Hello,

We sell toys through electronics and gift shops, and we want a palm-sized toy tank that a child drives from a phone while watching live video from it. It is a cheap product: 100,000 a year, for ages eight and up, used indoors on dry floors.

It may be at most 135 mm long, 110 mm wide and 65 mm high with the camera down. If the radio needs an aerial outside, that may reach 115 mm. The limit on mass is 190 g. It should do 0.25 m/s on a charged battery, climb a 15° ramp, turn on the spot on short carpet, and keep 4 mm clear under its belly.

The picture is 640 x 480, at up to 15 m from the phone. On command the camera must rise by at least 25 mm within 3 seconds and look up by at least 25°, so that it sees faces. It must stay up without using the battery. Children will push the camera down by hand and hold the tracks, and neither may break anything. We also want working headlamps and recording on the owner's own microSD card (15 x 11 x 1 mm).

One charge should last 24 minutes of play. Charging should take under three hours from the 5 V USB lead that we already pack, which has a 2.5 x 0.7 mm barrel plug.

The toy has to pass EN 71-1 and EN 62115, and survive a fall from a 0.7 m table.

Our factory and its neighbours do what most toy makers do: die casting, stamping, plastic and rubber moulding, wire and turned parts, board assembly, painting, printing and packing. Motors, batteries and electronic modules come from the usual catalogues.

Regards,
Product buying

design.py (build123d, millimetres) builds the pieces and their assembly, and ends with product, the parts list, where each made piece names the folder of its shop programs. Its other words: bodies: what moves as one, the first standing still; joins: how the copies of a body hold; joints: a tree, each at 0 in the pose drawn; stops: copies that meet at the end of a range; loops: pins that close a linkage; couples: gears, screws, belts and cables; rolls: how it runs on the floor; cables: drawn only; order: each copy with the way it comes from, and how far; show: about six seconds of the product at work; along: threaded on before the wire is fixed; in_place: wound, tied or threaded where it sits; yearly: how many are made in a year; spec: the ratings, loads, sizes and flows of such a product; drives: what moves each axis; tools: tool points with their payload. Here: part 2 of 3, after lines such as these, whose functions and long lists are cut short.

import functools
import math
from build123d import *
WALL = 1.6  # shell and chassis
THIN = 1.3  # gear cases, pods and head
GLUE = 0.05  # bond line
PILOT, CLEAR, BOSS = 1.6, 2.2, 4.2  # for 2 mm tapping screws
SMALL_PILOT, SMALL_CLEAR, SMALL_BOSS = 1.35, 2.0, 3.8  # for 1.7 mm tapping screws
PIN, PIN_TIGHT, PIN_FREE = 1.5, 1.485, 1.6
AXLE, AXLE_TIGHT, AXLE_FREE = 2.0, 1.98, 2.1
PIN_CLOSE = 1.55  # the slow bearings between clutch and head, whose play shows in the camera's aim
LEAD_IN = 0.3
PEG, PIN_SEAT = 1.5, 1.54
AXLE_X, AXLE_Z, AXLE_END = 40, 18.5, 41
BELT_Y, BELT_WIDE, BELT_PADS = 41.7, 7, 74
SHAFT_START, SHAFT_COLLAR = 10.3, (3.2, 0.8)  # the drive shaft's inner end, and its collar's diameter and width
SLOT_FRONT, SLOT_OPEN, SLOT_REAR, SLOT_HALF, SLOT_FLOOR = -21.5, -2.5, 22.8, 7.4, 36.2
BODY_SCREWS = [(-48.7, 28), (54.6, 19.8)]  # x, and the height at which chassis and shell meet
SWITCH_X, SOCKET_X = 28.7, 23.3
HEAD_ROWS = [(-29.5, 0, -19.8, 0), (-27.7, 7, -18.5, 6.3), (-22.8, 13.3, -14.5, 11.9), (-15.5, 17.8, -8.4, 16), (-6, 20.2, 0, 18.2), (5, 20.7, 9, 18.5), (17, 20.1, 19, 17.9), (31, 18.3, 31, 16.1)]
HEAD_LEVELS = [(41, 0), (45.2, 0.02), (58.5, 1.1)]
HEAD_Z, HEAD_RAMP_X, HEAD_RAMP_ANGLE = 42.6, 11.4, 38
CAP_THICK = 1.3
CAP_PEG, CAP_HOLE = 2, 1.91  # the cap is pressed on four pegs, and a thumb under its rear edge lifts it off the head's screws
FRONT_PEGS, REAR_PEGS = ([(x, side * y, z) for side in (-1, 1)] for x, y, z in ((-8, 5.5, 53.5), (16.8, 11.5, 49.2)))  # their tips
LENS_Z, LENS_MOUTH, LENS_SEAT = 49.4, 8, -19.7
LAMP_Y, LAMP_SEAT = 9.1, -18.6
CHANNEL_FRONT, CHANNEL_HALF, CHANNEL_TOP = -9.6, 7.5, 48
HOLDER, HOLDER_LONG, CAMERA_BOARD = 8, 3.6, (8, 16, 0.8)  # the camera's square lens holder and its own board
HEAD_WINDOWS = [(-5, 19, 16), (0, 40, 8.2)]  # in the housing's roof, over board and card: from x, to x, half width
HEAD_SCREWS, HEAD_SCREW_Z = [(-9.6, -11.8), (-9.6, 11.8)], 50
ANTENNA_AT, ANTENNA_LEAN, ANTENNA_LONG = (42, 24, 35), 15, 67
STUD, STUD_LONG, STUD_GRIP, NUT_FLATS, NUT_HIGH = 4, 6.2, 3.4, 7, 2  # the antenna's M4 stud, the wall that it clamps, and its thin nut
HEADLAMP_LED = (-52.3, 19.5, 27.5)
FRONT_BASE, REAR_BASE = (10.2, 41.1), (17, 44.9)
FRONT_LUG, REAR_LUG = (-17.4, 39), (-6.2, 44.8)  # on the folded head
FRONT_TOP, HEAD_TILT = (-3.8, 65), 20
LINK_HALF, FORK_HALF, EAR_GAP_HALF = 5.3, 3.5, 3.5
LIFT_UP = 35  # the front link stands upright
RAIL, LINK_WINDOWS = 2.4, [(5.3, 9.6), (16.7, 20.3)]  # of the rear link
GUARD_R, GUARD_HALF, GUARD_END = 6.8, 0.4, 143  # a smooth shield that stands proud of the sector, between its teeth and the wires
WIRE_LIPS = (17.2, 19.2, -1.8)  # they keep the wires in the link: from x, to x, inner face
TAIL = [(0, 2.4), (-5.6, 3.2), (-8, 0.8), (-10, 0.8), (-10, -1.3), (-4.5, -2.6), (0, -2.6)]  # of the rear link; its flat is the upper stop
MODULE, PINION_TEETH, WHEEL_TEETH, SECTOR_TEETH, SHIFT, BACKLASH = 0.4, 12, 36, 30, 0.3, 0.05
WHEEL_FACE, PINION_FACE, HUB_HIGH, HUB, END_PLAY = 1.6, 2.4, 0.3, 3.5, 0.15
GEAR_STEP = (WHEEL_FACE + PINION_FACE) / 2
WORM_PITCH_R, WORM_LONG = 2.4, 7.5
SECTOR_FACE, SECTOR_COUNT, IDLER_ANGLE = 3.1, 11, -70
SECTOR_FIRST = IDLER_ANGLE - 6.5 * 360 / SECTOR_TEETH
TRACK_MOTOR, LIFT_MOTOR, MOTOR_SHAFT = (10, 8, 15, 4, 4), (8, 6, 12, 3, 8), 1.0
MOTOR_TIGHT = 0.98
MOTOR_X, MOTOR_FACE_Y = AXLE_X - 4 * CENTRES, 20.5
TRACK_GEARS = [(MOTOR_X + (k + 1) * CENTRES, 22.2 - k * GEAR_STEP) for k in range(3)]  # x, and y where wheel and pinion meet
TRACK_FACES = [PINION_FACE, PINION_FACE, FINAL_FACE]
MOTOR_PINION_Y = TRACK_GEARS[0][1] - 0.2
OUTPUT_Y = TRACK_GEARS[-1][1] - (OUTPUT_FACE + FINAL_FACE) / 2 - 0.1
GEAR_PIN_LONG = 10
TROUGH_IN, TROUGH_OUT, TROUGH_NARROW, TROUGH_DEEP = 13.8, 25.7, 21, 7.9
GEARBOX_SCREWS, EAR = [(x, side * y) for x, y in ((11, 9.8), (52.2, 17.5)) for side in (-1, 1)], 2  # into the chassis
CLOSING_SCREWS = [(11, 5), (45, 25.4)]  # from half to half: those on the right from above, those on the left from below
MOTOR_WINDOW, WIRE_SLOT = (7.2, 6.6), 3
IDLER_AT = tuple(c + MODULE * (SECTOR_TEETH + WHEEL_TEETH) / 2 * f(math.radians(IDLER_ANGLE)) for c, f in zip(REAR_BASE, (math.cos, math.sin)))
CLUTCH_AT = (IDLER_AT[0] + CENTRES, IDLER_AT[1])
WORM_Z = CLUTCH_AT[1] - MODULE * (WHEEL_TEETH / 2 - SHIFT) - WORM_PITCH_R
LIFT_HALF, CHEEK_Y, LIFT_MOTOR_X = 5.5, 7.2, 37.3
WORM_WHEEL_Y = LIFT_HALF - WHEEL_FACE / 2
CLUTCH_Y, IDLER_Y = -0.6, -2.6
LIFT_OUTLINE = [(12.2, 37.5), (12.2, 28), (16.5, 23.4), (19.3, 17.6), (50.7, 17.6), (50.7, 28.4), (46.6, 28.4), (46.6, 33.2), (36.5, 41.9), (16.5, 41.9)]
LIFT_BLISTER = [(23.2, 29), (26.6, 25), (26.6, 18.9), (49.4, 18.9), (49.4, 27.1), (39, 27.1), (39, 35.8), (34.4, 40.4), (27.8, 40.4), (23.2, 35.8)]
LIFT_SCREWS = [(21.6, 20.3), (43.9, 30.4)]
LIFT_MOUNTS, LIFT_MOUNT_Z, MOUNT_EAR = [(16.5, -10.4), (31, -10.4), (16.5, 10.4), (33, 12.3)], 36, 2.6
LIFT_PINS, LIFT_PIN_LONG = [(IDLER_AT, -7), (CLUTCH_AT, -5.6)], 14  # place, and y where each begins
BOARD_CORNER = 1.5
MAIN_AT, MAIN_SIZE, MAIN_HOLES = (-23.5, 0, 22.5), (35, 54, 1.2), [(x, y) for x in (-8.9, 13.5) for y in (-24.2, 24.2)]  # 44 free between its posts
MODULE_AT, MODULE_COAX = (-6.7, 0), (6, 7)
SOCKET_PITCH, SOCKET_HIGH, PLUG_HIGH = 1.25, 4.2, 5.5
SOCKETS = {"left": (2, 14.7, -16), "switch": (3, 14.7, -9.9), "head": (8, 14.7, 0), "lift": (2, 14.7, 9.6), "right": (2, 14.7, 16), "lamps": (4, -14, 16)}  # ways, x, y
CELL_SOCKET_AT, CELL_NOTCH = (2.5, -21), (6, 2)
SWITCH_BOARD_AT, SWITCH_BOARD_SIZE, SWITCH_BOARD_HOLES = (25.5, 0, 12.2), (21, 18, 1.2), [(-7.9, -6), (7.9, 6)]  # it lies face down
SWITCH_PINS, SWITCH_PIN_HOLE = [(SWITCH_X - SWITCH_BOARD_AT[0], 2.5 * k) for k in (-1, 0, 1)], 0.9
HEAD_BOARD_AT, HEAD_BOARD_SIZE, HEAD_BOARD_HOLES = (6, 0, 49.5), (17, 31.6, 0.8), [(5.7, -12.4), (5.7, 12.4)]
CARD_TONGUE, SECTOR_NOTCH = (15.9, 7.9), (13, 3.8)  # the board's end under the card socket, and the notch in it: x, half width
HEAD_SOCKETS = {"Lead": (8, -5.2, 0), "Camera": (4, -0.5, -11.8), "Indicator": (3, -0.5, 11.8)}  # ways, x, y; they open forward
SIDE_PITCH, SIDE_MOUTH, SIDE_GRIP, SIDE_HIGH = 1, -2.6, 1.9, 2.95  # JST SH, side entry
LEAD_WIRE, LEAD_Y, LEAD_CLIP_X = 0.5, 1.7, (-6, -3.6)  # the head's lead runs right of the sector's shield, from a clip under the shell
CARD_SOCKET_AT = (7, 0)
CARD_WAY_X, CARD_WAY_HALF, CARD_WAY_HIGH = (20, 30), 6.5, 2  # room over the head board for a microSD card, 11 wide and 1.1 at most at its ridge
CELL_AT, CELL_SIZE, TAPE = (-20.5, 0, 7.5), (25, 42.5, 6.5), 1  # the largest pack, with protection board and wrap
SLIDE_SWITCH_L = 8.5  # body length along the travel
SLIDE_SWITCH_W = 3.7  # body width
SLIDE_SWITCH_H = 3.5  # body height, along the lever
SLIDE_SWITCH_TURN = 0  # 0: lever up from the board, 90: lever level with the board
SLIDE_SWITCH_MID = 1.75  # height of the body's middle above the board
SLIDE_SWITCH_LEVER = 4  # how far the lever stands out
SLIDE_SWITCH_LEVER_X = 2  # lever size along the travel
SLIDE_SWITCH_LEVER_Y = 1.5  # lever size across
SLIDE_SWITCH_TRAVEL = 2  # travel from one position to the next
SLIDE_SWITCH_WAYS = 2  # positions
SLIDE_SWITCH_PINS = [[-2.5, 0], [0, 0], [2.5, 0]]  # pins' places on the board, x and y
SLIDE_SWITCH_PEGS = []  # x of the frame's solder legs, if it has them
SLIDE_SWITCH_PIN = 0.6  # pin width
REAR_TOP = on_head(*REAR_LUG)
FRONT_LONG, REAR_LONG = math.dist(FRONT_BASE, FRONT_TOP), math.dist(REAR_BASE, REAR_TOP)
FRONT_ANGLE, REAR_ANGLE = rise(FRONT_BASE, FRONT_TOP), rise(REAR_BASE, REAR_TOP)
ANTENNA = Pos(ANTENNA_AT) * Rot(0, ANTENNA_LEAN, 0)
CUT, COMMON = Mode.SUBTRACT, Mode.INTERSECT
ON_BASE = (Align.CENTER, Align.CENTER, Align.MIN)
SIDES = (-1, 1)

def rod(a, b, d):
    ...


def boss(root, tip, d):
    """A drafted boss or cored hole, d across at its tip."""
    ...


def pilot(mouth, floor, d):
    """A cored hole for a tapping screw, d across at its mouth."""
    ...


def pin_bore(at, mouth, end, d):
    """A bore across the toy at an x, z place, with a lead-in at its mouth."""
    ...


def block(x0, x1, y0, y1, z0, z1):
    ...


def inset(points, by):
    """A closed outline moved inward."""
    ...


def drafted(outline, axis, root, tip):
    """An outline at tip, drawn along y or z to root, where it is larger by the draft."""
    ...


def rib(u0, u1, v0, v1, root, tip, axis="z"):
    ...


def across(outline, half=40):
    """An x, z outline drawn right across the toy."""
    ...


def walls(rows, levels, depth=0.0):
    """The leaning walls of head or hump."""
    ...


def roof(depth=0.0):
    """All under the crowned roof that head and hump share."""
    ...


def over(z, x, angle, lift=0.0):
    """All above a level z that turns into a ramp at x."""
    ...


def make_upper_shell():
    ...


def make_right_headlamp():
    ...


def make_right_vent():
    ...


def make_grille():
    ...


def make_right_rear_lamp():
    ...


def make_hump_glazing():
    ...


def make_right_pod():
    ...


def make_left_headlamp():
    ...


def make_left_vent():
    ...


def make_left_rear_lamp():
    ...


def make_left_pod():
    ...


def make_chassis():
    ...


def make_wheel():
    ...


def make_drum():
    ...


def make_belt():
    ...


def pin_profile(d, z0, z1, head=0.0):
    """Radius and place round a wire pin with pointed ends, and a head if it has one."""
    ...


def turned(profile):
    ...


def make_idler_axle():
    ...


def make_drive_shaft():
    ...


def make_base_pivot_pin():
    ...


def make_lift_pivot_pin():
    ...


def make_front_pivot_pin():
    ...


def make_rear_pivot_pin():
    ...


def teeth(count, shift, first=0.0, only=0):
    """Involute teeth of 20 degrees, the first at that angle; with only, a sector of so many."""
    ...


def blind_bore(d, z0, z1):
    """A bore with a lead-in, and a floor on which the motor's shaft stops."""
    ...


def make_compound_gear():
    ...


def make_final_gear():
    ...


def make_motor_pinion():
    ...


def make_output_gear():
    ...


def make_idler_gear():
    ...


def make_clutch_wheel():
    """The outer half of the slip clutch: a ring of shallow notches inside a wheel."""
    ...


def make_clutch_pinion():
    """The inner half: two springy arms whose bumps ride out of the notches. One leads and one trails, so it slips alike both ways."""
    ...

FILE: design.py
def make_worm():
    """One start, right-handed; a lead angle of 4.8 degrees locks it."""
    lead, tip, root = math.pi * MODULE, WORM_PITCH_R + 0.9 * MODULE, WORM_PITCH_R - 1.2 * MODULE
    half = lambda r: lead / 4 + 0.04 + (r - WORM_PITCH_R) * math.tan(math.radians(20))
    section = Face(Wire.make_polygon([(r, 0, way * half(r)) for r, way in ((root, -1), (tip + 0.1, -1), (tip + 0.1, 1), (root, 1))]))
    groove = Solid.sweep(section, Wire([Edge.make_helix(lead, lead, WORM_PITCH_R)]), is_frenet=True)
    with BuildPart() as worm:
        Cylinder(tip, WORM_LONG, rotation=(0, 0, 45))
        for k in range(-4, 4):
            add(Pos(0, 0, k * lead) * groove, mode=CUT)
        add(blind_bore(MOTOR_TIGHT, -WORM_LONG / 2, CLUTCH_AT[0] - LIFT_MOTOR_X + LIFT_MOTOR[4]), mode=CUT)
    return worm.part


# ---------------------------------------------------------------- Gear cases, all

def gear_pin_y(y):
    """Where the pin of a track gear begins."""
    return min(y - GEAR_PIN_LONG / 2 - 0.2, TROUGH_OUT + 0.3 - GEAR_PIN_LONG)


def trough(wall=0.0):
    """The room for one gear train, or the same with a wall round it."""
    front, bay, step, rear = MOTOR_X - 3.6, MOTOR_X + TRACK_MOTOR[0] / 2 + THIN, TRACK_GEARS[-1][0] + 0.6, AXLE_X + TROUGH_DEEP + 0.5
    outline = [(front, MOTOR_FACE_Y + THIN), (bay, MOTOR_FACE_Y + THIN), (bay, TROUGH_IN), (rear, TROUGH_IN), (rear, TROUGH_NARROW), (step, TROUGH_NARROW), (step, TROUGH_OUT), (front, TROUGH_OUT)]
    deep = TROUGH_DEEP + wall
    return drafted(inset(outline, 0.1 - wall), "z", 0, -deep - 0.1) & (rod((AXLE_X, 0, 0), (AXLE_X, 30, 0), 2 * deep) + block(-10, AXLE_X, 0, 30, -deep, 0))


def motor_bay(wall=0.0):
    can, flats = TRACK_MOTOR[:2]
    return rib(MOTOR_X - can / 2 - wall, MOTOR_X + can / 2 + wall, -1, MOTOR_FACE_Y + 1.15 * wall, 0, -flats / 2 - wall)


def make_gearbox_half():
    """Half of the track gearbox; the same piece, turned over, is its lid. All shafts lie in z = 0."""
    can, flats, long, nose, _ = TRACK_MOTOR
    with BuildPart() as gears:  # less the ribs between which the gears run
        add(trough())
        for (x, y), face in zip(TRACK_GEARS, TRACK_FACES):
            add([rib(x - 1.4, x + 1.4, y0, y1, -TROUGH_DEEP - 1, 0) for y0, y1 in ((TROUGH_IN - 1, y - face - END_PLAY), (y + WHEEL_FACE + HUB_HIGH + END_PLAY, TROUGH_OUT + 1))], mode=CUT)
    with BuildPart() as side:
        add([trough(THIN), motor_bay(THIN)])
        add([rod((AXLE_X, y0, 0), (AXLE_X, y1, 0), 4.6) for y0, y1 in ((SHAFT_START, TROUGH_IN - 0.5), (TROUGH_NARROW, 27))])  # the drive shaft's two bearings
        add(rib(AXLE_X - 0.5, AXLE_X + 0.5, TROUGH_NARROW + 0.5, 26.8, 0, -7))  # gusset
        with BuildSketch():
            (x0, y0), (x1, y1) = GEARBOX_SCREWS[1::2]
            with Locations((x0 - 0.5, TROUGH_IN / 2 - 0.5)):
                Rectangle(6.4, TROUGH_IN)
            with Locations((x1 - 1.5, y1)):
                SlotCenterToCenter(3, 5.2)
            x2, y2 = CLOSING_SCREWS[1]
            with Locations((x2 - 0.9, y2 - 0.9)):
                RectangleRounded(6.2, 6.2, 1.5)
        extrude(amount=-EAR)
        add([block(-10, 60, -5, 30, 0, 10), block(-10, 60, -5, 0, -20, 0)], mode=CUT)
        add(gears.part, mode=CUT)
        with BuildPart(mode=CUT):  # cradle of the motor
            add(motor_bay())
            add(rib(MOTOR_X - can, MOTOR_X + can, MOTOR_FACE_Y - long - THIN, MOTOR_FACE_Y - long - 0.1, -flats, -1.5), mode=CUT)
        add(rod((MOTOR_X, MOTOR_FACE_Y - 1, 0), (MOTOR_X, MOTOR_FACE_Y + THIN + 0.5, 0), nose + 0.05), mode=CUT)
        add([rod((x, gear_pin_y(y) - 0.1, 0), (x, gear_pin_y(y) + GEAR_PIN_LONG + 0.1, 0), PIN_SEAT) for x, y in TRACK_GEARS], mode=CUT)
        add(rod((AXLE_X, SHAFT_START - 1, 0), (AXLE_X, 28, 0), AXLE_FREE), mode=CUT)
    with BuildPart() as half:
        add(side.part)
        mirror(about=Plane.XZ)
        with BuildSketch():
            with Locations(*GEARBOX_SCREWS, *[(x, -y) for x, y in CLOSING_SCREWS]):
                Circle(CLEAR / 2)
            with Locations((x0, -1.6)):
                Circle(1.05)  # takes the other half's peg
            with Locations((MOTOR_X, 0)):
                Rectangle(*MOTOR_WINDOW)  # locates it below and lets the wires out above
                Rectangle(can, WIRE_SLOT, align=(Align.MAX, Align.CENTER))  # the wires lie here while the lid goes on
        extrude(amount=-flats, mode=CUT)
        add(Solid.make_cone(1, 0.9, 1.8, Plane((x0, 1.6, 0))))
        for x, y in CLOSING_SCREWS:
            add(boss((x, y, -1), (x, y, -6), BOSS - 0.3))
            add(pilot((x, y, 0), (x, y, -4.8), PILOT), mode=CUT)
    return half.part


def cheek(y0, y1):
    """The plate that carries the links' base pins. A push against the upper stop drives the rear pin rearward, into its broad side."""
    (front_x, front_z), (rear_x, rear_z) = FRONT_BASE, REAR_BASE
    with BuildPart() as plate:
        with BuildSketch(Plane.XZ.offset(-y0)):
            with Locations(FRONT_BASE):
                Circle(2)
            with Locations(REAR_BASE):
                Circle(2.5)
            Polygon((front_x - 1.4, front_z - 1.3), (13, 35.5), (21, 35.5), (27, 41.5), (rear_x + 5, rear_z + 1), (rear_x + 0.6, rear_z + 2.3), (rear_x - 1.3, rear_z + 2), (front_x - 1, front_z + 1.6), align=None)
        extrude(amount=y0 - y1)
    return plate.part


def mount_hole(x, y, foot=25):
    return rod((x, y, foot), (x, y, LIFT_MOUNT_Z + 0.5), CLEAR)


def mount_ear(x, y, root):
    """One of the four ears by which the lift hangs under the shell, with a gusset on each side of its screw."""
    tip, top, foot = y + math.copysign(2.4, y), LIFT_MOUNT_Z - 0.04, LIFT_MOUNT_Z - MOUNT_EAR + 0.04
    with BuildPart() as ear:
        add(rib(x - 3.4, x + 3.4, foot, top, root, tip, "y"))
        for side in SIDES:
            with BuildSketch(Plane.YZ.offset(x + side * 2.75)):
                Polygon((root, foot + 0.5), (root, foot - 4), (tip, foot + 0.5), align=None)
            extrude(amount=0.55, both=True)
        add(mount_hole(x, y), mode=CUT)
    return ear.part


def along_y(at, y0, y1, d, shape=rod):
    return shape((at[0], y0, at[1]), (at[0], y1, at[1]), d)


def motor_seats():
    return [rod((LIFT_MOTOR_X - 2, LIFT_HALF, WORM_Z), (LIFT_MOTOR_X + 1, LIFT_HALF, WORM_Z), LIFT_MOTOR[3] + 0.05),
            block(LIFT_MOTOR_X + LIFT_MOTOR[2] - 1, 55, LIFT_HALF - 1.3, LIFT_HALF + 1.3, WORM_Z - 3.1, WORM_Z + 3.1)]  # its nose, and the way out for its terminals


def sector_opening():
    return rib(8, 27.8, 36.5, 50, LIFT_HALF + 1, -LIFT_HALF, "y")


def upper_stop():
    """The pad that the rear link's tail meets at the top of the lift, and the rib that backs it."""
    (x0, z), (x1, _) = TAIL[2:4]
    raised = Pos(REAR_BASE[0], 0, REAR_BASE[1]) * Rot(0, LIFT_UP - REAR_ANGLE, 0)
    return [raised * rib(x1 - 0.6, x0 - 0.3, z + 0.05, z + 1.1, -LIFT_HALF - 0.5, -SECTOR_FACE, "y"), rib(10.3, 12.7, 34.2, 36.2, LIFT_HALF, -LIFT_HALF - THIN, "y")]


def make_lift_case():
    can, flats, long, _, _ = LIFT_MOTOR
    floor = -LIFT_HALF - 0.5
    with BuildPart() as case:
        add(drafted(inset(LIFT_OUTLINE, 0.15), "y", LIFT_HALF, -LIFT_HALF - THIN))
        add(cheek(-CHEEK_Y, -LIFT_HALF))
        add(drafted(inset(LIFT_OUTLINE, THIN + 0.1), "y", LIFT_HALF, -LIFT_HALF), mode=CUT)
        add(sector_opening(), mode=CUT)
        add([along_y(at, floor, IDLER_Y - 0.4 - END_PLAY, HUB, boss) for at in (IDLER_AT, CLUTCH_AT)])
        add([along_y(at, floor, LIFT_HALF, SMALL_BOSS, boss) for at in LIFT_SCREWS])
        add(rib(LIFT_MOTOR_X - 1.2, LIFT_MOTOR_X - 0.05, 18.5, WORM_Z + 2.6, floor, LIFT_HALF, "y"))  # cradle of the motor
        add(rib(LIFT_MOTOR_X + 2, LIFT_MOTOR_X + long + 0.6, WORM_Z + can / 2 + 0.05, WORM_Z + can / 2 + 1.1, floor, LIFT_HALF, "y"))
        add([rib(x - 0.5, x + 0.5, 18.5, WORM_Z + can / 2 + 0.6, floor, LIFT_HALF - flats / 2, "y") for x in (LIFT_MOTOR_X + 3, LIFT_MOTOR_X + long - 3)])
        add(along_y(IDLER_AT, floor, -8.2, HUB))
        add([mount_ear(x, y, floor) for x, y in LIFT_MOUNTS[:2]] + upper_stop())
        add(motor_seats(), mode=CUT)
        add([pin_bore(FRONT_BASE, -CHEEK_Y, 0, PIN_TIGHT), pin_bore(REAR_BASE, -CHEEK_Y, 0, AXLE_TIGHT)] + [along_y(at, y - 0.1, 0, PIN_SEAT) for at, y in LIFT_PINS], mode=CUT)
        add([along_y(at, LIFT_HALF, -2, SMALL_PILOT, pilot) for at in LIFT_SCREWS], mode=CUT)
    return case.part


def make_lift_lid():
    top, hub = LIFT_HALF + LIFT_MOTOR[1] / 2, WHEEL_FACE + HUB_HIGH + END_PLAY
    with BuildPart() as lid:
        with BuildSketch(Plane.XZ.offset(-LIFT_HALF)):
            Polygon(*LIFT_OUTLINE, align=None)
        extrude(amount=-THIN)
        add(cheek(LIFT_HALF, CHEEK_Y))
        add(drafted(inset(LIFT_BLISTER, -1.15), "y", LIFT_HALF + 0.5, top + THIN))  # over worm wheel, worm and motor
        add(along_y(IDLER_AT, LIFT_HALF + 0.5, 8.2, HUB))
        add(drafted(LIFT_BLISTER, "y", LIFT_HALF, top), mode=CUT)
        add(along_y(IDLER_AT, LIFT_HALF, WORM_WHEEL_Y - GEAR_STEP + hub, HUB - 0.2))
        add(along_y(CLUTCH_AT, top, WORM_WHEEL_Y + hub, HUB))
        add(rib(LIFT_MOTOR_X - 1.2, LIFT_MOTOR_X - 0.05, 18.5, WORM_Z + 2.6, top + 0.5, LIFT_HALF, "y"))
        add([mount_ear(x, y, root) for (x, y), root in zip(LIFT_MOUNTS[2:], (LIFT_HALF + 0.5, top + 0.5))])
        add(motor_seats(), mode=CUT)
        add([pin_bore(at, LIFT_HALF, 8, d + PIN_SEAT - PIN) for at, d in ((FRONT_BASE, PIN), (REAR_BASE, AXLE))], mode=CUT)
        add([along_y(at, 0, y + LIFT_PIN_LONG + 0.1, PIN_SEAT) for at, y in LIFT_PINS], mode=CUT)
        add([along_y(at, 0, 7, SMALL_CLEAR) for at in LIFT_SCREWS], mode=CUT)
    return lid.part


# ---------------------------------------------------------------- Links: x runs from the base pin to the head, z is the front

def make_front_link():
    with BuildPart() as link:
        with BuildSketch(Plane.XZ):
            with Locations((0, 0), (FRONT_LONG, 0)):
                Circle(1.8)
            with Locations((FRONT_LONG / 2, 0.45)):
                Rectangle(FRONT_LONG, 2.7)
        extrude(amount=LINK_HALF, both=True)
        add(block(-3, 11, -FORK_HALF, FORK_HALF, -3, 3), mode=CUT)  # fork: the wires and the sector pass through it
        add(block(FRONT_LONG - 2.8, FRONT_LONG + 3, -EAR_GAP_HALF, EAR_GAP_HALF, -3, 3), mode=CUT)
        add([pin_bore((x, 0), -LINK_HALF, 6, d) for x, d in ((0, PIN_CLOSE), (FRONT_LONG, PIN_TIGHT))], mode=CUT)
    return link.part


def wire_channel():
    """The link's open back, which runs on over its upper eye."""
    half = LINK_HALF - RAIL
    return block(3, REAR_LONG - 3, -half, half, -3, 0.4) + (block(REAR_LONG - 3, REAR_LONG + 3, -half, half, -3, 0) - along_y((REAR_LONG, 0), -half, half, 3.8))


def guard_wedge(y0, y1):
    """The part of the sector's circle that the shield covers."""
    end = Vector(2 * GUARD_R, 0).rotate(Axis.Z, GUARD_END)
    return Pos(0, (y0 + y1) / 2, 0) * across([(0, 0), (LINK_WINDOWS[0][0], 0.6), (LINK_WINDOWS[0][0], end.Y), (end.X, end.Y)], abs(y1 - y0) / 2)


def make_rear_link():
    half, (lip_from, lip_to, lip_z) = LINK_HALF - RAIL, WIRE_LIPS
    with BuildPart() as link:
        with BuildSketch(Plane.XZ):
            with Locations((0, 0), (REAR_LONG, 0)):
                Circle(2.6)
            Polygon((0, -2.6), (REAR_LONG, -2.6), (REAR_LONG, 2.2), (0, 1.5), align=None)
        extrude(amount=LINK_HALF, both=True)
        add(wire_channel(), mode=CUT)
        add([block(x0, min(x1, REAR_LONG - 3), -half, half, -3, 3) for x0, x1 in LINK_WINDOWS], mode=CUT)
        edge = LINK_WINDOWS[0][1]
        fillet([e for e in link.edges().filter_by(Axis.Y) if abs(e.center().X - edge) < 0.01], 0.6)  # the wires bend round this edge
        add([block(lip_from, lip_to, side * 0.5, side * (half + 0.5), -2.6, lip_z) for side in SIDES])
        with BuildSketch(Plane.XZ):  # toothed sector
            add(teeth(SECTOR_TEETH, SHIFT, SECTOR_FIRST - REAR_ANGLE, SECTOR_COUNT))
        extrude(amount=SECTOR_FACE)
        with BuildSketch(Plane.XZ.offset(SECTOR_FACE)):
            Polygon(*TAIL, align=None)
        extrude(amount=LINK_HALF - SECTOR_FACE)
        add(along_y((0, 0), -GUARD_HALF, GUARD_HALF, 2 * GUARD_R) & guard_wedge(-1, 1))
        add([pin_bore((x, 0), -LINK_HALF, 6, d) for x, d in ((0, AXLE_FREE), (REAR_LONG, PIN_CLOSE))], mode=CUT)
    return link.part


# ---------------------------------------------------------------- Camera head

def over_deck(lift=0.0):
    return over(HEAD_Z, HEAD_RAMP_X, HEAD_RAMP_ANGLE, lift)


@functools.cache
def head_walls(depth=0.0):
    return walls(HEAD_ROWS, HEAD_LEVELS, depth)


def eye_holes():
    lens = turned([(0, -1), (2.8, -1), (2.8, 1.6), (LENS_MOUTH / 2 - 0.3, 3.2), (LENS_MOUTH / 2, 12), (0, 12)])
    lamp = turned([(0, -1), (1.55, -1), (1.55, 2), (1.85, 2.3), (2, 12), (0, 12)])
    return [Location((x, y, LENS_Z), (0, -90, 0)) * hole for hole, x, y in ((lens, LENS_SEAT, 0), (lamp, LAMP_SEAT, -LAMP_Y), (lamp, LAMP_SEAT, LAMP_Y))]


def head_wells(wall=0.0):
    return [boss((x, y, 60), (x, y, HEAD_SCREW_Z + 1.2 - wall), 3.7 + 2 * wall) for x, y in HEAD_SCREWS]


def head_window(gap=0.0):
    board, card = (block(x0 + gap, x1 - gap, gap - half, half - gap, 40, 60) for x0, x1, half in HEAD_WINDOWS)
    return board + card


def peg_hole(x, y, z):
    """For a round peg of the cap whose tip lies at z. It is hexagonal: its flats give way to the peg, and the boss isn't split."""
    with BuildSketch(Plane.XY.offset(z - 0.4)) as socket:
        with Locations((x, y)):
            RegularPolygon(CAP_HOLE / 2, 6, major_radius=False)
    return Solid.extrude(socket.sketch.face(), (0, 0, 10))


def make_head_housing():
    with BuildPart() as room:
        add(head_walls(THIN + 0.1) & roof(CAP_THICK + 1.2))
        add(head_wells(1.2), mode=CUT)
        add(rib(-32, LENS_SEAT, -5, 5, 60, LENS_Z - 4.9), mode=CUT)  # bezel
        add([rib(LENS_SEAT - 1, LENS_SEAT + 2.8, side * (HOLDER / 2 + 0.12), side * 4.95, 60, LENS_Z - HOLDER / 2) for side in SIDES], mode=CUT)  # cheeks that hold the camera level
        add([boss((x, y, 60), (x, y, z), BOSS) for x, y, z in FRONT_PEGS], mode=CUT)
        add([rib(-32, LAMP_SEAT, side * LAMP_Y - 2.7, side * LAMP_Y + 2.7, 60, LENS_Z - 2.8) for side in SIDES], mode=CUT)
    with BuildPart() as housing:
        add(head_walls() & roof(CAP_THICK + GLUE) & over_deck())
        add(room.part, mode=CUT)
        add(head_window(), mode=CUT)
        add(eye_holes() + head_wells(), mode=CUT)
        add([rod((x, y, 45), (x, y, 60), SMALL_CLEAR) for x, y in HEAD_SCREWS] + [peg_hole(*peg) for peg in FRONT_PEGS], mode=CUT)
    return housing.part


def card_way(gap=0.0):
    """The relief under the cap's rear edge that lets the microSD card pass"""
    board_top = HEAD_BOARD_AT[2] + HEAD_BOARD_SIZE[2]
    return rib(*CARD_WAY_X, -CARD_WAY_HALF - gap, CARD_WAY_HALF + gap, board_top, board_top + CARD_WAY_HIGH + gap)


def make_head_cap():
    with BuildPart() as cap:
        add(head_walls() & roof())
        fillet(max(cap.edges(), key=lambda edge: (edge.length > 100) * edge.center().Z), 0.9)
        add(over_deck(), mode=COMMON)
        add(roof(CAP_THICK), mode=CUT)
        add(card_way(), mode=CUT)
        peg = turned([(0, 0), (CAP_PEG / 2 - LEAD_IN, 0), (CAP_PEG / 2, 1.5 * LEAD_IN), (CAP_PEG / 2, 8), (0, 8)])
        add([(Pos(tip) * peg) & roof(CAP_THICK / 2) for tip in FRONT_PEGS + REAR_PEGS])
    return cap.part


def link_channel(wall=0.0):
    return rib(CHANNEL_FRONT - wall, 30, -CHANNEL_HALF - wall, CHANNEL_HALF + wall, 40, CHANNEL_TOP + wall)


def floor_bores():
    return [pin_bore(FRONT_LUG, 0.25 - EAR_GAP_HALF, 6, PIN_CLOSE), pin_bore(REAR_LUG, -CHANNEL_HALF - THIN, 10, PIN_TIGHT)]


def lead_way(gap=0.0):
    """The way through the head's floor for the lead's plug, with room for its loop"""
    return block(CHANNEL_FRONT - 2, HEAD_BOARD_AT[0] - HEAD_BOARD_SIZE[0] / 2 - 0.2, -4.8 - gap, 4.8 + gap, CHANNEL_TOP - 0.6 - gap, 60)


def make_head_floor():
    (x, z), (rear_x, rear_z), (board_x, _, board_z) = FRONT_LUG, REAR_LUG, HEAD_BOARD_AT
    posts = [(x, y, HEAD_SCREW_Z) for x, y in HEAD_SCREWS] + [(board_x + x, y, board_z) for x, y in HEAD_BOARD_HOLES]
    with BuildPart() as floor:
        add(over_deck() - over_deck(THIN))
        add(head_walls(THIN + 0.25), mode=COMMON)
        add(roof(CAP_THICK + 1.35) + (roof(CAP_THICK + 0.15) & head_window(0.2)), mode=COMMON)
        add(link_channel(1.2) & over_deck())
        add([boss((x, y, HEAD_Z), (x, y, z), SMALL_BOSS) & over_deck(0.5) for x, y, z in posts])
        add([boss((x, y, HEAD_Z), (x, y, z + 2.3), BOSS) & over_deck(0.5) for x, y, z in REAR_PEGS])
        gusset = across([(x - 1.8, HEAD_Z + 0.5), (x - 1.8, LENS_Z - 4.3), (x + 3, LENS_Z - 4.3), (CHANNEL_FRONT - 0.6, CHANNEL_TOP - 0.8), (CHANNEL_FRONT - 0.6, HEAD_Z + 0.5)])
        add([gusset & rib(x - 1.6, CHANNEL_FRONT, side * 2.2, side * 3, HEAD_Z, CHANNEL_TOP + 1) for side in SIDES])  # they brace the front lug
        add(link_channel(), mode=CUT)
        for side in SIDES:  # bearings of the rear pivot
            y0, y1 = side * (LINK_HALF + 0.2), side * (CHANNEL_HALF + THIN)
            add(rib(rear_x - 1.95, rear_x + 1.95, y0, y1, CHANNEL_TOP + 0.5, rear_z - 1.2) + along_y((rear_x, rear_z - 1.2), y0, y1, 3.9))
        add((across([(x - 2.1, HEAD_Z + 0.5), (x - 1.9, z), (x + 1.9, z), (x + 2.1, HEAD_Z + 0.5)]) + along_y(FRONT_LUG, -5, 5, 3.8)) & rib(x - 4, x + 4, 0.25 - EAR_GAP_HALF, EAR_GAP_HALF - 0.25, 44, z - 2.5))  # front lug
        add(floor_bores(), mode=CUT)
        add([pilot((x, y, z), (x, y, z - (5.4 if x < 0 else 4.8)), SMALL_PILOT) for x, y, z in posts] + [peg_hole(*peg) for peg in REAR_PEGS], mode=CUT)
        add(lead_way(), mode=CUT)
        add(block(17.6, 30, -CARD_TONGUE[1] - 1, CARD_TONGUE[1] + 1, CHANNEL_TOP - 1, 60), mode=CUT)  # clears the sector, and a fingertip reaches the end of the microSD card here
    return floor.part


# ---------------------------------------------------------------- Boards

def bare_board(size, *drilled, tongue=None, notch=None):
    """tongue and notch: x0, x1, y0, y1."""
    with BuildPart() as board:
        with BuildSketch() as outline:
            RectangleRounded(*size[:2], BOARD_CORNER)
            for patch, mode in ((tongue, Mode.ADD), (notch, CUT)):
                if patch:
                    with Locations(patch[::2]):
                        Rectangle(patch[1] - patch[0], patch[3] - patch[2], align=Align.MIN, mode=mode)
            ends = [end for line in outline.edges().filter_by(GeomType.LINE) for end in (line @ 0, line @ 1)]
            if corners := [v for v in outline.vertices() if sum((end - Vector(v)).length < 0.01 for end in ends) == 2]:
                fillet(corners, 0.6)
            for holes, d in drilled:
                with Locations(*holes):
                    Circle(d / 2, mode=CUT)
        extrude(amount=size[2])
    return board.part


def make_main_board():
    (x, _), (wide, deep), edge = CELL_SOCKET_AT, CELL_NOTCH, -MAIN_SIZE[1] / 2
    return bare_board(MAIN_SIZE, (MAIN_HOLES, CLEAR), notch=(x - wide / 2, x + wide / 2, edge, edge + deep))


def make_switch_board():
    return bare_board(SWITCH_BOARD_SIZE, (SWITCH_BOARD_HOLES, SMALL_CLEAR), (SWITCH_PINS, SWITCH_PIN_HOLE))


def make_head_board():
    (end, half), (start, gap) = CARD_TONGUE, SECTOR_NOTCH
    return bare_board(HEAD_BOARD_SIZE, (HEAD_BOARD_HOLES, SMALL_CLEAR), tongue=(0, end, -half, half), notch=(start, end, -gap, gap))


# ---------------------------------------------------------------- Bought parts

def make_screw(d, long):
    """Pan-head tapping screw with a cross recess."""
    head, high = 1.9 * d, 0.83 * d
    with BuildPart() as screw:
        add(turned([(0, -long), (0.1 * d, -long), (d / 2, 0.8 * d - long), (d / 2, 0), (head / 2, 0), (head / 2, 0.58 * high), (0.34 * head, high), (0, high)]))
        with Locations((0, 0, high)):
            Box(d, 0.2 * d, high, mode=CUT)
            Box(0.2 * d, d, high, mode=CUT)
    return screw.part


def make_dowel(long):
    return turned([(0, 0), (PIN / 2 - 0.15, 0), (PIN / 2, 0.15), (PIN / 2, long - 0.15), (PIN / 2 - 0.15, long), (0, long)])


def make_motor_can(can, flats, long, nose, _):
    """Flat-can brushed motor; its face is z = 0 and its flats face y."""
    with BuildPart() as motor:
        with BuildSketch():
            Circle(can / 2)
            Rectangle(can + 1, flats, mode=COMMON)
        extrude(amount=-long)
        fillet(motor.faces().sort_by(Axis.Z)[-1].edges(), 0.4)
        Cylinder(nose / 2, 1, align=ON_BASE)
        with Locations((-0.28 * can, 0, -long - 1), (0.28 * can, 0, -long - 1)):
            Box(0.3, 1.2, 2)  # terminals
        Cylinder(MOTOR_SHAFT / 2 + 0.02, 2 * long - 3, mode=CUT)
    return motor.part


def make_motor_shaft(can, flats, long, nose, end):
    return turned(pin_profile(MOTOR_SHAFT, 2 - long, end))


def make_antenna():
    """Sleeve of the rod antenna; z = 0 is its seat."""
    neck = ANTENNA_LONG - 11
    with BuildPart() as sleeve:
        with BuildSketch(Plane.XZ):
            with BuildLine():
                Polyline((3.1, ANTENNA_LONG - 3.1), (3.2, neck), (3.9, neck - 22), (4.1, 0), (3.5, 0), (3.5, 6), (0, 6), (0, ANTENNA_LONG))
                TangentArc((0, ANTENNA_LONG), (3.1, ANTENNA_LONG - 3.1), tangent=(1, 0))
            make_face()
            with Locations((3.4, neck), (3.35, neck + 2.6)):
                Circle(0.6, mode=CUT)  # two rings
        revolve(axis=Axis.Z)
    return sleeve.part


def make_antenna_stud():
    """The antenna's brass foot, bored for its lead."""
    return turned([(0.7, -STUD_LONG), (STUD / 2 - LEAD_IN, -STUD_LONG), (STUD / 2, LEAD_IN - STUD_LONG), (STUD / 2, 0), (3.5, 0), (3.5, 6), (0.7, 6)])


def make_antenna_nut():
    with BuildPart() as nut:
        with BuildSketch():
            RegularPolygon(NUT_FLATS / 2, 6, major_radius=False)
            Circle(STUD / 2, mode=CUT)
        extrude(amount=NUT_HIGH)
    return nut.part


def make_led():
    with BuildPart() as led:
        Cylinder(1.9, 1, align=ON_BASE)
        Cylinder(1.5, 3.7, align=ON_BASE)
        with Locations((0, 0, 3.7)):
            Sphere(1.5)
        with Locations((-1.27, 0, -1), (1.27, 0, -1)):
            Box(0.5, 0.5, 2)  # clipped leads
    return led.part


def make_camera():
    """Camera module; z = 0 is the shoulder of its lens holder."""
    with BuildPart() as camera:
        with Locations((0, 0, -HOLDER_LONG)):
            Box(HOLDER, HOLDER, HOLDER_LONG, align=ON_BASE)
        with Locations((0, 0, -HOLDER_LONG - CAMERA_BOARD[2])):
            Box(*CAMERA_BOARD, align=ON_BASE)
        back = -HOLDER_LONG - CAMERA_BOARD[2]
        add([block(-2.5, 2.5, -2.5, 2.5, back - 0.8, back), block(-3, -1, 4, 6.5, back - 0.6, back), block(0.5, 2.5, 3.8, 6.8, back - 0.6, back)])  # JPEG and USB chip, crystal, regulator
        Cylinder(2.75, 3, align=ON_BASE)
        with Locations((0, 0, 2.2)):
            Cylinder(1.5, 0.8, align=ON_BASE, mode=CUT)
    return camera.part


def make_camera_lens():
    with BuildPart() as lens:
        with Locations((0, 0, 2.2)):
            Cylinder(1.5, 1, align=ON_BASE)
        fillet(lens.edges().sort_by(Axis.Z)[-1], 0.6)
    return lens.part


def make_cell():
    wide, long, high = CELL_SIZE
    with BuildPart() as cell:
        Box(wide, long, high, align=ON_BASE)
        fillet(cell.edges().filter_by(Axis.Y), 1.6)
        add(block(-wide / 2, wide / 2, -long / 2, 4 - long / 2, high - 1.5, high), mode=CUT)  # the protection board lies in this step
    return cell.part


def make_foam_tape():
    with BuildPart() as tape:
        Box(18, 30, TAPE, align=ON_BASE)
    return tape.part


def make_wifi_module():
    with BuildPart() as module:
        Box(18, 19.2, 0.8, align=ON_BASE)
        add(block(-7.9, 7.9, -8.5, 8.9, 0.8, 3.2))  # shield
        add(block(3.6, 8, 4.6, 9, 0.8, 3.2), mode=CUT)
        add(rod((*MODULE_COAX, 0.8), (*MODULE_COAX, 3), 2))  # U.FL socket with its plug
    return module.part


def socket_size(ways, pitch):
    """Width, length and height of a socket; its row runs along y."""
    return (3.2, pitch * (ways - 1) + 3, SOCKET_HIGH) if pitch == SOCKET_PITCH else (4.5, pitch * (ways - 1) + 3.9, 6)


def plug_shape(ways, pitch, gap, top):
    wide, long, _ = socket_size(ways, pitch)
    return block(0.5 - wide / 2 - gap, wide / 2 - 0.5 + gap, 0.5 - long / 2 - gap, long / 2 - 0.5 + gap, 1, top) + block(-wide / 2, 0, -0.5 - gap, 0.5 + gap, 1, top)


def make_socket(ways, pitch=SOCKET_PITCH):
    with BuildPart() as socket:
        Box(*socket_size(ways, pitch), align=ON_BASE)
        add(plug_shape(ways, pitch, -0.01, 10), mode=CUT)  # keyed by a rib
    return socket.part


def make_plug(ways, pitch=SOCKET_PITCH):
    wide, long, high = socket_size(ways, pitch)
    with BuildPart() as plug:
        add(plug_shape(ways, pitch, 0, high + 0.6))
        with Locations((0, 0, high + 0.6)):
            Box(wide, long, PLUG_HIGH - SOCKET_HIGH - 0.6, align=ON_BASE)  # grip
    return plug.part


def side_plug_nose(ways, gap):
    half = SIDE_PITCH * ways / 2 + 0.3 + gap
    return block(SIDE_MOUTH, SIDE_MOUTH + 3, -half, half, 0.8 - gap, 2.4 + gap) + block(SIDE_MOUTH, SIDE_MOUTH + 3, -0.4 - gap, 0.4 + gap, 0.4, 1)


def make_side_socket(ways):
    """It lies on its board and opens toward -x."""
    half = SIDE_PITCH * ways / 2 + 1
    with BuildPart() as socket:
        add(block(SIDE_MOUTH, SIDE_MOUTH + 4.25, -half, half, 0, SIDE_HIGH))
        add(side_plug_nose(ways, -0.01), mode=CUT)  # keyed by a rib
    return socket.part


def make_side_plug(ways):
    half = SIDE_PITCH * ways / 2 + 0.5
    with BuildPart() as plug:
        add(side_plug_nose(ways, 0))
        add(block(SIDE_MOUTH - SIDE_GRIP, SIDE_MOUTH, -half, half, 0.15, SIDE_HIGH))  # grip
    return plug.part


def make_slide_switch_body():
    run = SLIDE_SWITCH_TRAVEL * (SLIDE_SWITCH_WAYS - 1)
    with BuildPart() as body:
        with Locations(Location((0, 0, SLIDE_SWITCH_MID), (SLIDE_SWITCH_TURN, 0, 0))):
            Box(SLIDE_SWITCH_L - 0.4, SLIDE_SWITCH_W - 0.4, SLIDE_SWITCH_H)  # base
            with Locations((0, 0, 0.4)):
                Box(SLIDE_SWITCH_L, SLIDE_SWITCH_W, SLIDE_SWITCH_H - 0.8)  # steel frame folded round it
            with Locations((0, 0, SLIDE_SWITCH_H / 2)):
                Box(SLIDE_SWITCH_LEVER_X + run + 0.2, SLIDE_SWITCH_LEVER_Y + 0.2, 2, mode=Mode.SUBTRACT)
        with Locations(*[(x, y, -1.2) for x, y in SLIDE_SWITCH_PINS]):
            Box(SLIDE_SWITCH_PIN, 0.4, 4)
        for x in SLIDE_SWITCH_PEGS:
            with Locations((x, 0, -1)):
                Box(0.3, 1.1, 4)
    return body.part


def make_slide_switch_lever():
    with BuildPart() as lever:  # drawn at the -x end of its travel
        with Locations(Location((-SLIDE_SWITCH_TRAVEL * (SLIDE_SWITCH_WAYS - 1) / 2, 0, SLIDE_SWITCH_MID), (SLIDE_SWITCH_TURN, 0, 0))):
            with Locations((0, 0, SLIDE_SWITCH_H / 2 - 0.95)):
                Box(SLIDE_SWITCH_LEVER_X, SLIDE_SWITCH_LEVER_Y, SLIDE_SWITCH_LEVER + 0.95, align=(Align.CENTER, Align.CENTER, Align.MIN))
    return lever.part

def make_charge_socket():
    """Upright socket for a 2.5 x 0.7 barrel plug."""
    with BuildPart() as socket:
        Box(5, 5, 5.2, align=ON_BASE)
        Cylinder(2, 7, align=ON_BASE)  # its nose lies flush in the belly
        add(rod((0, 0, 0.8), (0, 0, 7), 2.7) - rod((0, 0, 0), (0, 0, 6), 0.65), mode=CUT)
    return socket.part


def make_card_socket():
    """Push-push socket for a microSD card, 15 x 11, which goes in from +x. Latched, the card ends 1.6 outside it; a push of 0.8 sends it out by 4 more."""
    with BuildPart() as socket:
        add(block(-7.8, 8.1, -6.9, 6.9, 0, 1.7))
        add(block(-6.2, 9, -6, 5.15, 0.55, 1.45), mode=CUT)
    return socket.part


# ---------------------------------------------------------------- Places

HEAD = Pos(FRONT_TOP[0], 0, FRONT_TOP[1]) * Rot(0, HEAD_TILT, 0) * Pos(-FRONT_LUG[0], 0, -FRONT_LUG[1])
FRONT_LINK = Pos(FRONT_BASE[0], 0, FRONT_BASE[1]) * Rot(0, -FRONT_ANGLE, 0)
REAR_LINK = Pos(REAR_BASE[0], 0, REAR_BASE[1]) * Rot(0, -REAR_ANGLE, 0)
FORWARD, FACE_DOWN = Rot(0, -90, 0), Rot(180, 0, 0)
MAIN_TOP = Pos(MAIN_AT) * Pos(0, 0, MAIN_SIZE[2])
HEAD_BOARD_TOP = Pos(HEAD_BOARD_AT) * Pos(0, 0, HEAD_BOARD_SIZE[2])
SWITCH_BOARD_TOP = Pos(SWITCH_BOARD_AT) * FACE_DOWN * Pos(0, 0, SWITCH_BOARD_SIZE[2])
SWITCH = SWITCH_BOARD_TOP * Pos(SWITCH_PINS[1]) * Rot(0, 0, 90)
CELL_SOCKET = MAIN_TOP * Pos(CELL_SOCKET_AT) * Rot(0, 0, 90)
LIFT_MOTOR_PLACE = Pos(LIFT_MOTOR_X, LIFT_HALF, WORM_Z) * FORWARD
WHEELS = [(AXLE_X, -1, 8), (AXLE_X, 1, 0), (-AXLE_X, -1, 30), (-AXLE_X, 1, 0)]  # x, side, turn of the spokes
HEADLAMPS = [Pos(HEADLAMP_LED[0] + 1.06, side * HEADLAMP_LED[1], HEADLAMP_LED[2]) * FORWARD * Rot(0, 0, 90) for side in SIDES]
HEAD_LAMPS = [HEAD * Pos(LAMP_SEAT + 1.06, side * LAMP_Y, LENS_Z) * FORWARD for side in SIDES]
ON_HEAD_BOARD = {name: HEAD_BOARD_TOP * Pos(x, y) for name, (_, x, y) in HEAD_SOCKETS.items()}
CAMERA = HEAD * Pos(LENS_SEAT + 0.12, 0, LENS_Z) * FORWARD


def outward(x, side, y=0.0, z=AXLE_Z):
    """On an axis across the toy, with z pointing to that side."""
    return Pos(x, side * y, z) * Rot(-90 * side, 0, 0)


def on_pin(at, y):
    return outward(at[0], 1, y, at[1])


def sockets(ways):
    return [MAIN_TOP * Pos(x, y) for count, x, y in SOCKETS.values() if count == ways]


def point(place, *p):
    return [round(v, 3) for v in (place * Pos(*p)).position]


def heading(place, *way):
    return [round(v, 3) for v in (place * Pos(Vector(way).normalized())).position - place.position]


if __name__ == "__main__":
    wheel, drum, belt, gear, half = make_wheel(), make_drum(), make_belt(), make_compound_gear(), make_gearbox_half()
    shaft, axle, final, output, pinion, led = make_drive_shaft(), make_idler_axle(), make_final_gear(), make_output_gear(), make_motor_pinion(), make_led()
    track_can, track_shaft, gear_pin, lift_pin = make_motor_can(*TRACK_MOTOR), make_motor_shaft(*TRACK_MOTOR), make_dowel(GEAR_PIN_LONG), make_dowel(LIFT_PIN_LONG)
    long_screw, screw, small_screw, socket, plug = make_screw(2, 8), make_screw(2, 6), make_screw(1.7, 5), make_socket(2), make_plug(2)
    assembly = Compound(children=[
        Location() * make_chassis(),  # Chassis-1
        Location() * make_upper_shell(),  # Upper shell-1
        Location() * make_hump_glazing(),  # Hump glazing-1
        Location() * make_grille(),  # Grille-1
        Location() * make_left_vent(),  # Left vent-1
        Location() * make_right_vent(),  # Right vent-1
        Location() * make_left_headlamp(),  # Left headlamp lens-1
        Location() * make_right_headlamp(),  # Right headlamp lens-1
        Location() * make_left_rear_lamp(),  # Left rear lens-1
        Location() * make_right_rear_lamp(),  # Right rear lens-1
        Location() * make_left_pod(),  # Left pod-1
        Location() * make_right_pod(),  # Right pod-1
        ANTENNA * make_antenna(),  # Antenna-1
        ANTENNA * make_antenna_stud(),  # Antenna stud-1
        ANTENNA * Pos(0, 0, -STUD_GRIP - NUT_HIGH) * make_antenna_nut(),  # Antenna nut-1
        *[outward(x, side) * Rot(0, 0, turn) * wheel for x, side, turn in WHEELS],  # Wheel
        *[outward(x, side) * Rot(0, 0, turn) * drum for x, side, turn in WHEELS],  # Drum
        *[outward(0, side, BELT_Y) * belt for side in SIDES],  # Belt
        *[outward(AXLE_X, side) * shaft for side in SIDES],  # Drive shaft
        *[outward(-AXLE_X, side) * axle for side in SIDES],  # Idler axle
        *[Pos(0, 0, AXLE_Z) * turn * half for turn in (Location(), FACE_DOWN)],  # Gearbox half
        *[outward(MOTOR_X, side, MOTOR_FACE_Y) * track_can for side in SIDES],  # Track motor
        *[outward(MOTOR_X, side, MOTOR_FACE_Y) * track_shaft for side in SIDES],  # Track motor shaft
        *[outward(MOTOR_X, side, MOTOR_PINION_Y) * pinion for side in SIDES],  # Motor pinion
        *[outward(x, side, y) * gear for side in SIDES for x, y in TRACK_GEARS[:2]],  # Compound gear
        *[outward(x, side, y) * final for side in SIDES for x, y in TRACK_GEARS[2:]],  # Final gear
        *[outward(x, side, gear_pin_y(y)) * gear_pin for side in SIDES for x, y in TRACK_GEARS],  # Gear pin
        *[outward(AXLE_X, side, OUTPUT_Y) * output for side in SIDES],  # Output gear
        Location() * make_lift_case(),  # Lift case-1
        Location() * make_lift_lid(),  # Lift lid-1
        LIFT_MOTOR_PLACE * make_motor_can(*LIFT_MOTOR),  # Lift motor-1
        LIFT_MOTOR_PLACE * make_motor_shaft(*LIFT_MOTOR),  # Lift motor shaft-1
        Pos(CLUTCH_AT[0], LIFT_HALF, WORM_Z) * FORWARD * make_worm(),  # Worm-1
        on_pin(CLUTCH_AT, WORM_WHEEL_Y) * gear,  # Compound gear-5
        on_pin(IDLER_AT, WORM_WHEEL_Y - GEAR_STEP) * gear,  # Compound gear-6
        on_pin(CLUTCH_AT, CLUTCH_Y) * make_clutch_wheel(),  # Clutch wheel-1
        on_pin(CLUTCH_AT, CLUTCH_Y) * make_clutch_pinion(),  # Clutch pinion-1
        on_pin(IDLER_AT, IDLER_Y) * make_idler_gear(),  # Idler gear-1
        *[on_pin(at, y) * lift_pin for at, y in LIFT_PINS],  # Lift pin
        on_pin(FRONT_BASE, 0) * make_base_pivot_pin(),  # Base pivot pin-1
        on_pin(REAR_BASE, 0) * make_lift_pivot_pin(),  # Lift pivot pin-1
        FRONT_LINK * make_front_link(),  # Front link-1
        REAR_LINK * make_rear_link(),  # Rear link-1
        on_pin(FRONT_TOP, 0) * make_front_pivot_pin(),  # Front pivot pin-1
        on_pin(REAR_TOP, 0) * make_rear_pivot_pin(),  # Rear pivot pin-1
        HEAD * make_head_floor(),  # Head floor-1
        HEAD * make_head_housing(),  # Head housing-1
        HEAD * make_head_cap(),  # Head cap-1
        CAMERA * make_camera(),  # Camera-1
        CAMERA * make_camera_lens(),  # Camera lens-1
        *[place * led for place in HEADLAMPS],  # Headlamp LED
        HEAD_LAMPS[0] * led,  # Signal LED-1
        HEAD_LAMPS[1] * led,  # Power LED-1
        HEAD * Pos(HEAD_BOARD_AT) * make_head_board(),  # Head board-1
        HEAD * HEAD_BOARD_TOP * Pos(CARD_SOCKET_AT) * make_card_socket(),  # Card socket-1
        HEAD * ON_HEAD_BOARD["Lead"] * make_side_socket(HEAD_SOCKETS["Lead"][0]),  # Lead socket-1
        HEAD * ON_HEAD_BOARD["Lead"] * make_side_plug(HEAD_SOCKETS["Lead"][0]),  # Lead plug-1
        HEAD * ON_HEAD_BOARD["Camera"] * make_side_socket(HEAD_SOCKETS["Camera"][0]),  # Camera socket-1
        HEAD * ON_HEAD_BOARD["Camera"] * make_side_plug(HEAD_SOCKETS["Camera"][0]),  # Camera plug-1
        HEAD * ON_HEAD_BOARD["Indicator"] * make_side_socket(HEAD_SOCKETS["Indicator"][0]),  # Indicator socket-1
        HEAD * ON_HEAD_BOARD["Indicator"] * make_side_plug(HEAD_SOCKETS["Indicator"][0]),  # Indicator plug-1
        Pos(MAIN_AT) * make_main_board(),  # Main board-1
        MAIN_TOP * Pos(MODULE_AT) * make_wifi_module(),  # WiFi module-1
        *[place * socket for place in sockets(2)],  # Motor socket
        *[place * plug for place in sockets(2)],  # Motor plug
        sockets(3)[0] * make_socket(3),  # Switch socket-1
        sockets(3)[0] * make_plug(3),  # Switch plug-1
        sockets(4)[0] * make_socket(4),  # Lamp socket-1
        sockets(4)[0] * make_plug(4),  # Lamp plug-1
        sockets(8)[0] * make_socket(8),  # Head socket-1
        sockets(8)[0] * make_plug(8),  # Head plug-1
        CELL_SOCKET * make_socket(2, 2),  # Cell socket-1
        CELL_SOCKET * make_plug(2, 2),  # Cell plug-1
        Pos(CELL_AT) * make_cell(),  # Cell-1
        Pos(CELL_AT) * Pos(0, 0, -TAPE) * make_foam_tape(),  # Foam tape-1
        Pos(SWITCH_BOARD_AT) * FACE_DOWN * make_switch_board(),  # Switch board-1
        SWITCH * make_slide_switch_body(),  # Slide switch-1
        SWITCH * make_slide_switch_lever(),  # Slide switch lever-1
        SWITCH_BOARD_TOP * Pos(SOCKET_X - SWITCH_BOARD_AT[0], 0) * make_charge_socket(),  # Charge socket-1
        *[Pos(x, y, AXLE_Z + EAR) * long_screw for x, y in GEARBOX_SCREWS],  # Long screw
        *[Pos(x, 0, z - WALL) * FACE_DOWN * long_screw for x, z in BODY_SCREWS],  # Long screw
        *[Pos(x, y, LIFT_MOUNT_Z - MOUNT_EAR) * FACE_DOWN * long_screw for x, y in LIFT_MOUNTS],  # Long screw
        *[MAIN_TOP * Pos(x, y) * screw for x, y in MAIN_HOLES],  # Screw
        *[Pos(0, 0, AXLE_Z) * turn * Pos(x, y, EAR) * screw for turn in (Location(), FACE_DOWN) for x, y in CLOSING_SCREWS],  # Screw
        *[on_pin(at, LIFT_HALF + THIN) * small_screw for at in LIFT_SCREWS],  # Small screw
        *[Pos(SWITCH_BOARD_AT) * Pos(x, -y) * small_screw for x, y in SWITCH_BOARD_HOLES],  # Small screw
        *[HEAD * HEAD_BOARD_TOP * Pos(x, y) * small_screw for x, y in HEAD_BOARD_HOLES],  # Small screw
        *[HEAD * Pos(x, y, HEAD_SCREW_Z + 1.2) * small_screw for x, y in HEAD_SCREWS],  # Small screw
    ])



UP, DOWN, REAR, FRONT, LEFT, RIGHT = (0, 0, 1), (0, 0, -1), (1, 0, 0), (-1, 0, 0), (0, -1, 0), (0, 1, 0)
FRAMES = {"frame": Location(), "rear link": REAR_LINK, "head": HEAD}


def wire(d, colour, *stops):
    """A stop is a point and a direction in the body's own sizes; the body is the frame unless it is named first."""
    stops = [stop if isinstance(stop[0], str) else ("frame", *stop) for stop in stops]
    return {"d": d, "finish": f"{colour} pvc", "through": [[body, point(FRAMES[body], *p), heading(FRAMES[body], *way)] for body, p, way in stops]}


def pole(name, k):
    ways, x, y = SOCKETS[name]
    return point(MAIN_TOP, x, y + (k - (ways - 1) / 2) * SOCKET_PITCH, PLUG_HIGH)


def head_pole(name, k):
    """Where the k-th wire, counted from the left, enters a plug on the head board."""
    return point(ON_HEAD_BOARD[name], SIDE_MOUTH - SIDE_GRIP, (k - (HEAD_SOCKETS[name][0] - 1) / 2) * SIDE_PITCH, 1.5)


def arch(body, end, high, way=REAR):
    """Over a bow and down onto a plug or pad."""
    top = Vector(end) + Vector(0, 0, high) - Vector(way).normalized() * high
    return [(body, tuple(top), way), (body, end, DOWN)]


def head_lead(k):
    """A wire of the head's lead. It is fast in the shell's clip and behind the rear link's web, with a bead of hot-melt at each, and slides nowhere.
    Between the two it hangs in a free loop 37 long, which the lift draws out to 33; the loop in the head takes up the 3 that the upper pivot asks."""
    pitch, (x, y0, z) = LEAD_WIRE + 0.05, pole("head", k)
    y, layer, flat, clip_z = LEAD_Y + pitch * (k // 2 - 1.5), pitch * (k % 2 - 0.5), pitch * (k - 3.5), SLOT_FLOOR - WALL - 0.7
    return wire(LEAD_WIRE, ("red", "white")[(k + k // 2) % 2], ((x, y0, z), UP), ((x - 1.8, y0, z + 1.8), FRONT), ((-35.5, y0, z + 0.8), FRONT), ((-38.5, y0, z + 3.8), UP), ((-35.5, y0, z + 6.8), REAR),
                ((-24, 0.8 * y0, clip_z), REAR), ((LEAD_CLIP_X[0] - 1, y, clip_z + layer), REAR), ((LEAD_CLIP_X[1], y, clip_z + layer), REAR),
                ((3.2, y, 30 + layer), REAR), ((7.2 - layer, y, 35), (0.1, 0, 1)),
                ("rear link", (8.1 + layer, y, 2), (-0.15, 0, -1)), ("rear link", (10.6, y, -0.8 + layer), REAR), ("rear link", (WIRE_LIPS[0], flat, -1.2), REAR), ("rear link", (WIRE_LIPS[1], flat, -1.3), (1, 0, -0.15)),
                ("rear link", (REAR_LONG, flat, -2.3), REAR), ("head", (-8.8, 1.4 * flat, 50.2), UP), ("head", (-6.6, 1.7 * flat, 52.3), REAR), ("head", head_pole("Lead", k), REAR))


def head_wiring():
    """The camera's four wires, and the two lamps, whose cathodes share a wire."""
    back, lead_x, (anode, cathode) = LENS_SEAT + HOLDER_LONG + CAMERA_BOARD[2], LAMP_SEAT + 3, (LENS_Z + 1.27, LENS_Z - 1.27)
    runs = [(colour, ((back, y, 51.5), REAR), ((-6.4, y, 51.5), REAR), (head_pole("Camera", k), REAR)) for k, (colour, y) in enumerate(zip(("red", "white", "green", "black"), (-7, -6.3, -5.6, -4.9)))]
    runs += [("green", ((lead_x, -LAMP_Y, anode), REAR), ((-12.9, -6.6, 52.8), RIGHT), ((-12.9, 3, 52.8), RIGHT), ((-9.6, 6.2, 52), REAR), ((-6.4, 6.2, 51.6), REAR), (head_pole("Indicator", 0), REAR)),
             ("black", ((lead_x, -LAMP_Y, cathode), REAR), ((-13.4, -7, cathode), RIGHT), ((-13.4, 7, cathode), RIGHT), ((lead_x, LAMP_Y, cathode), FRONT)),
             ("black", ((lead_x, LAMP_Y, cathode), REAR), ((-10.6, 6.9, 50.4), (1, 0, 0.3)), ((-6.4, 6.9, 51.2), REAR), (head_pole("Indicator", 1), REAR)),
             ("red", ((lead_x, LAMP_Y, anode), REAR), ((-11, 7.7, 51.4), REAR), ((-6.4, 7.7, 51.6), REAR), (head_pole("Indicator", 2), REAR))]
    return [wire(0.4, colour, *[("head", *stop) for stop in stops]) for colour, *stops in runs]
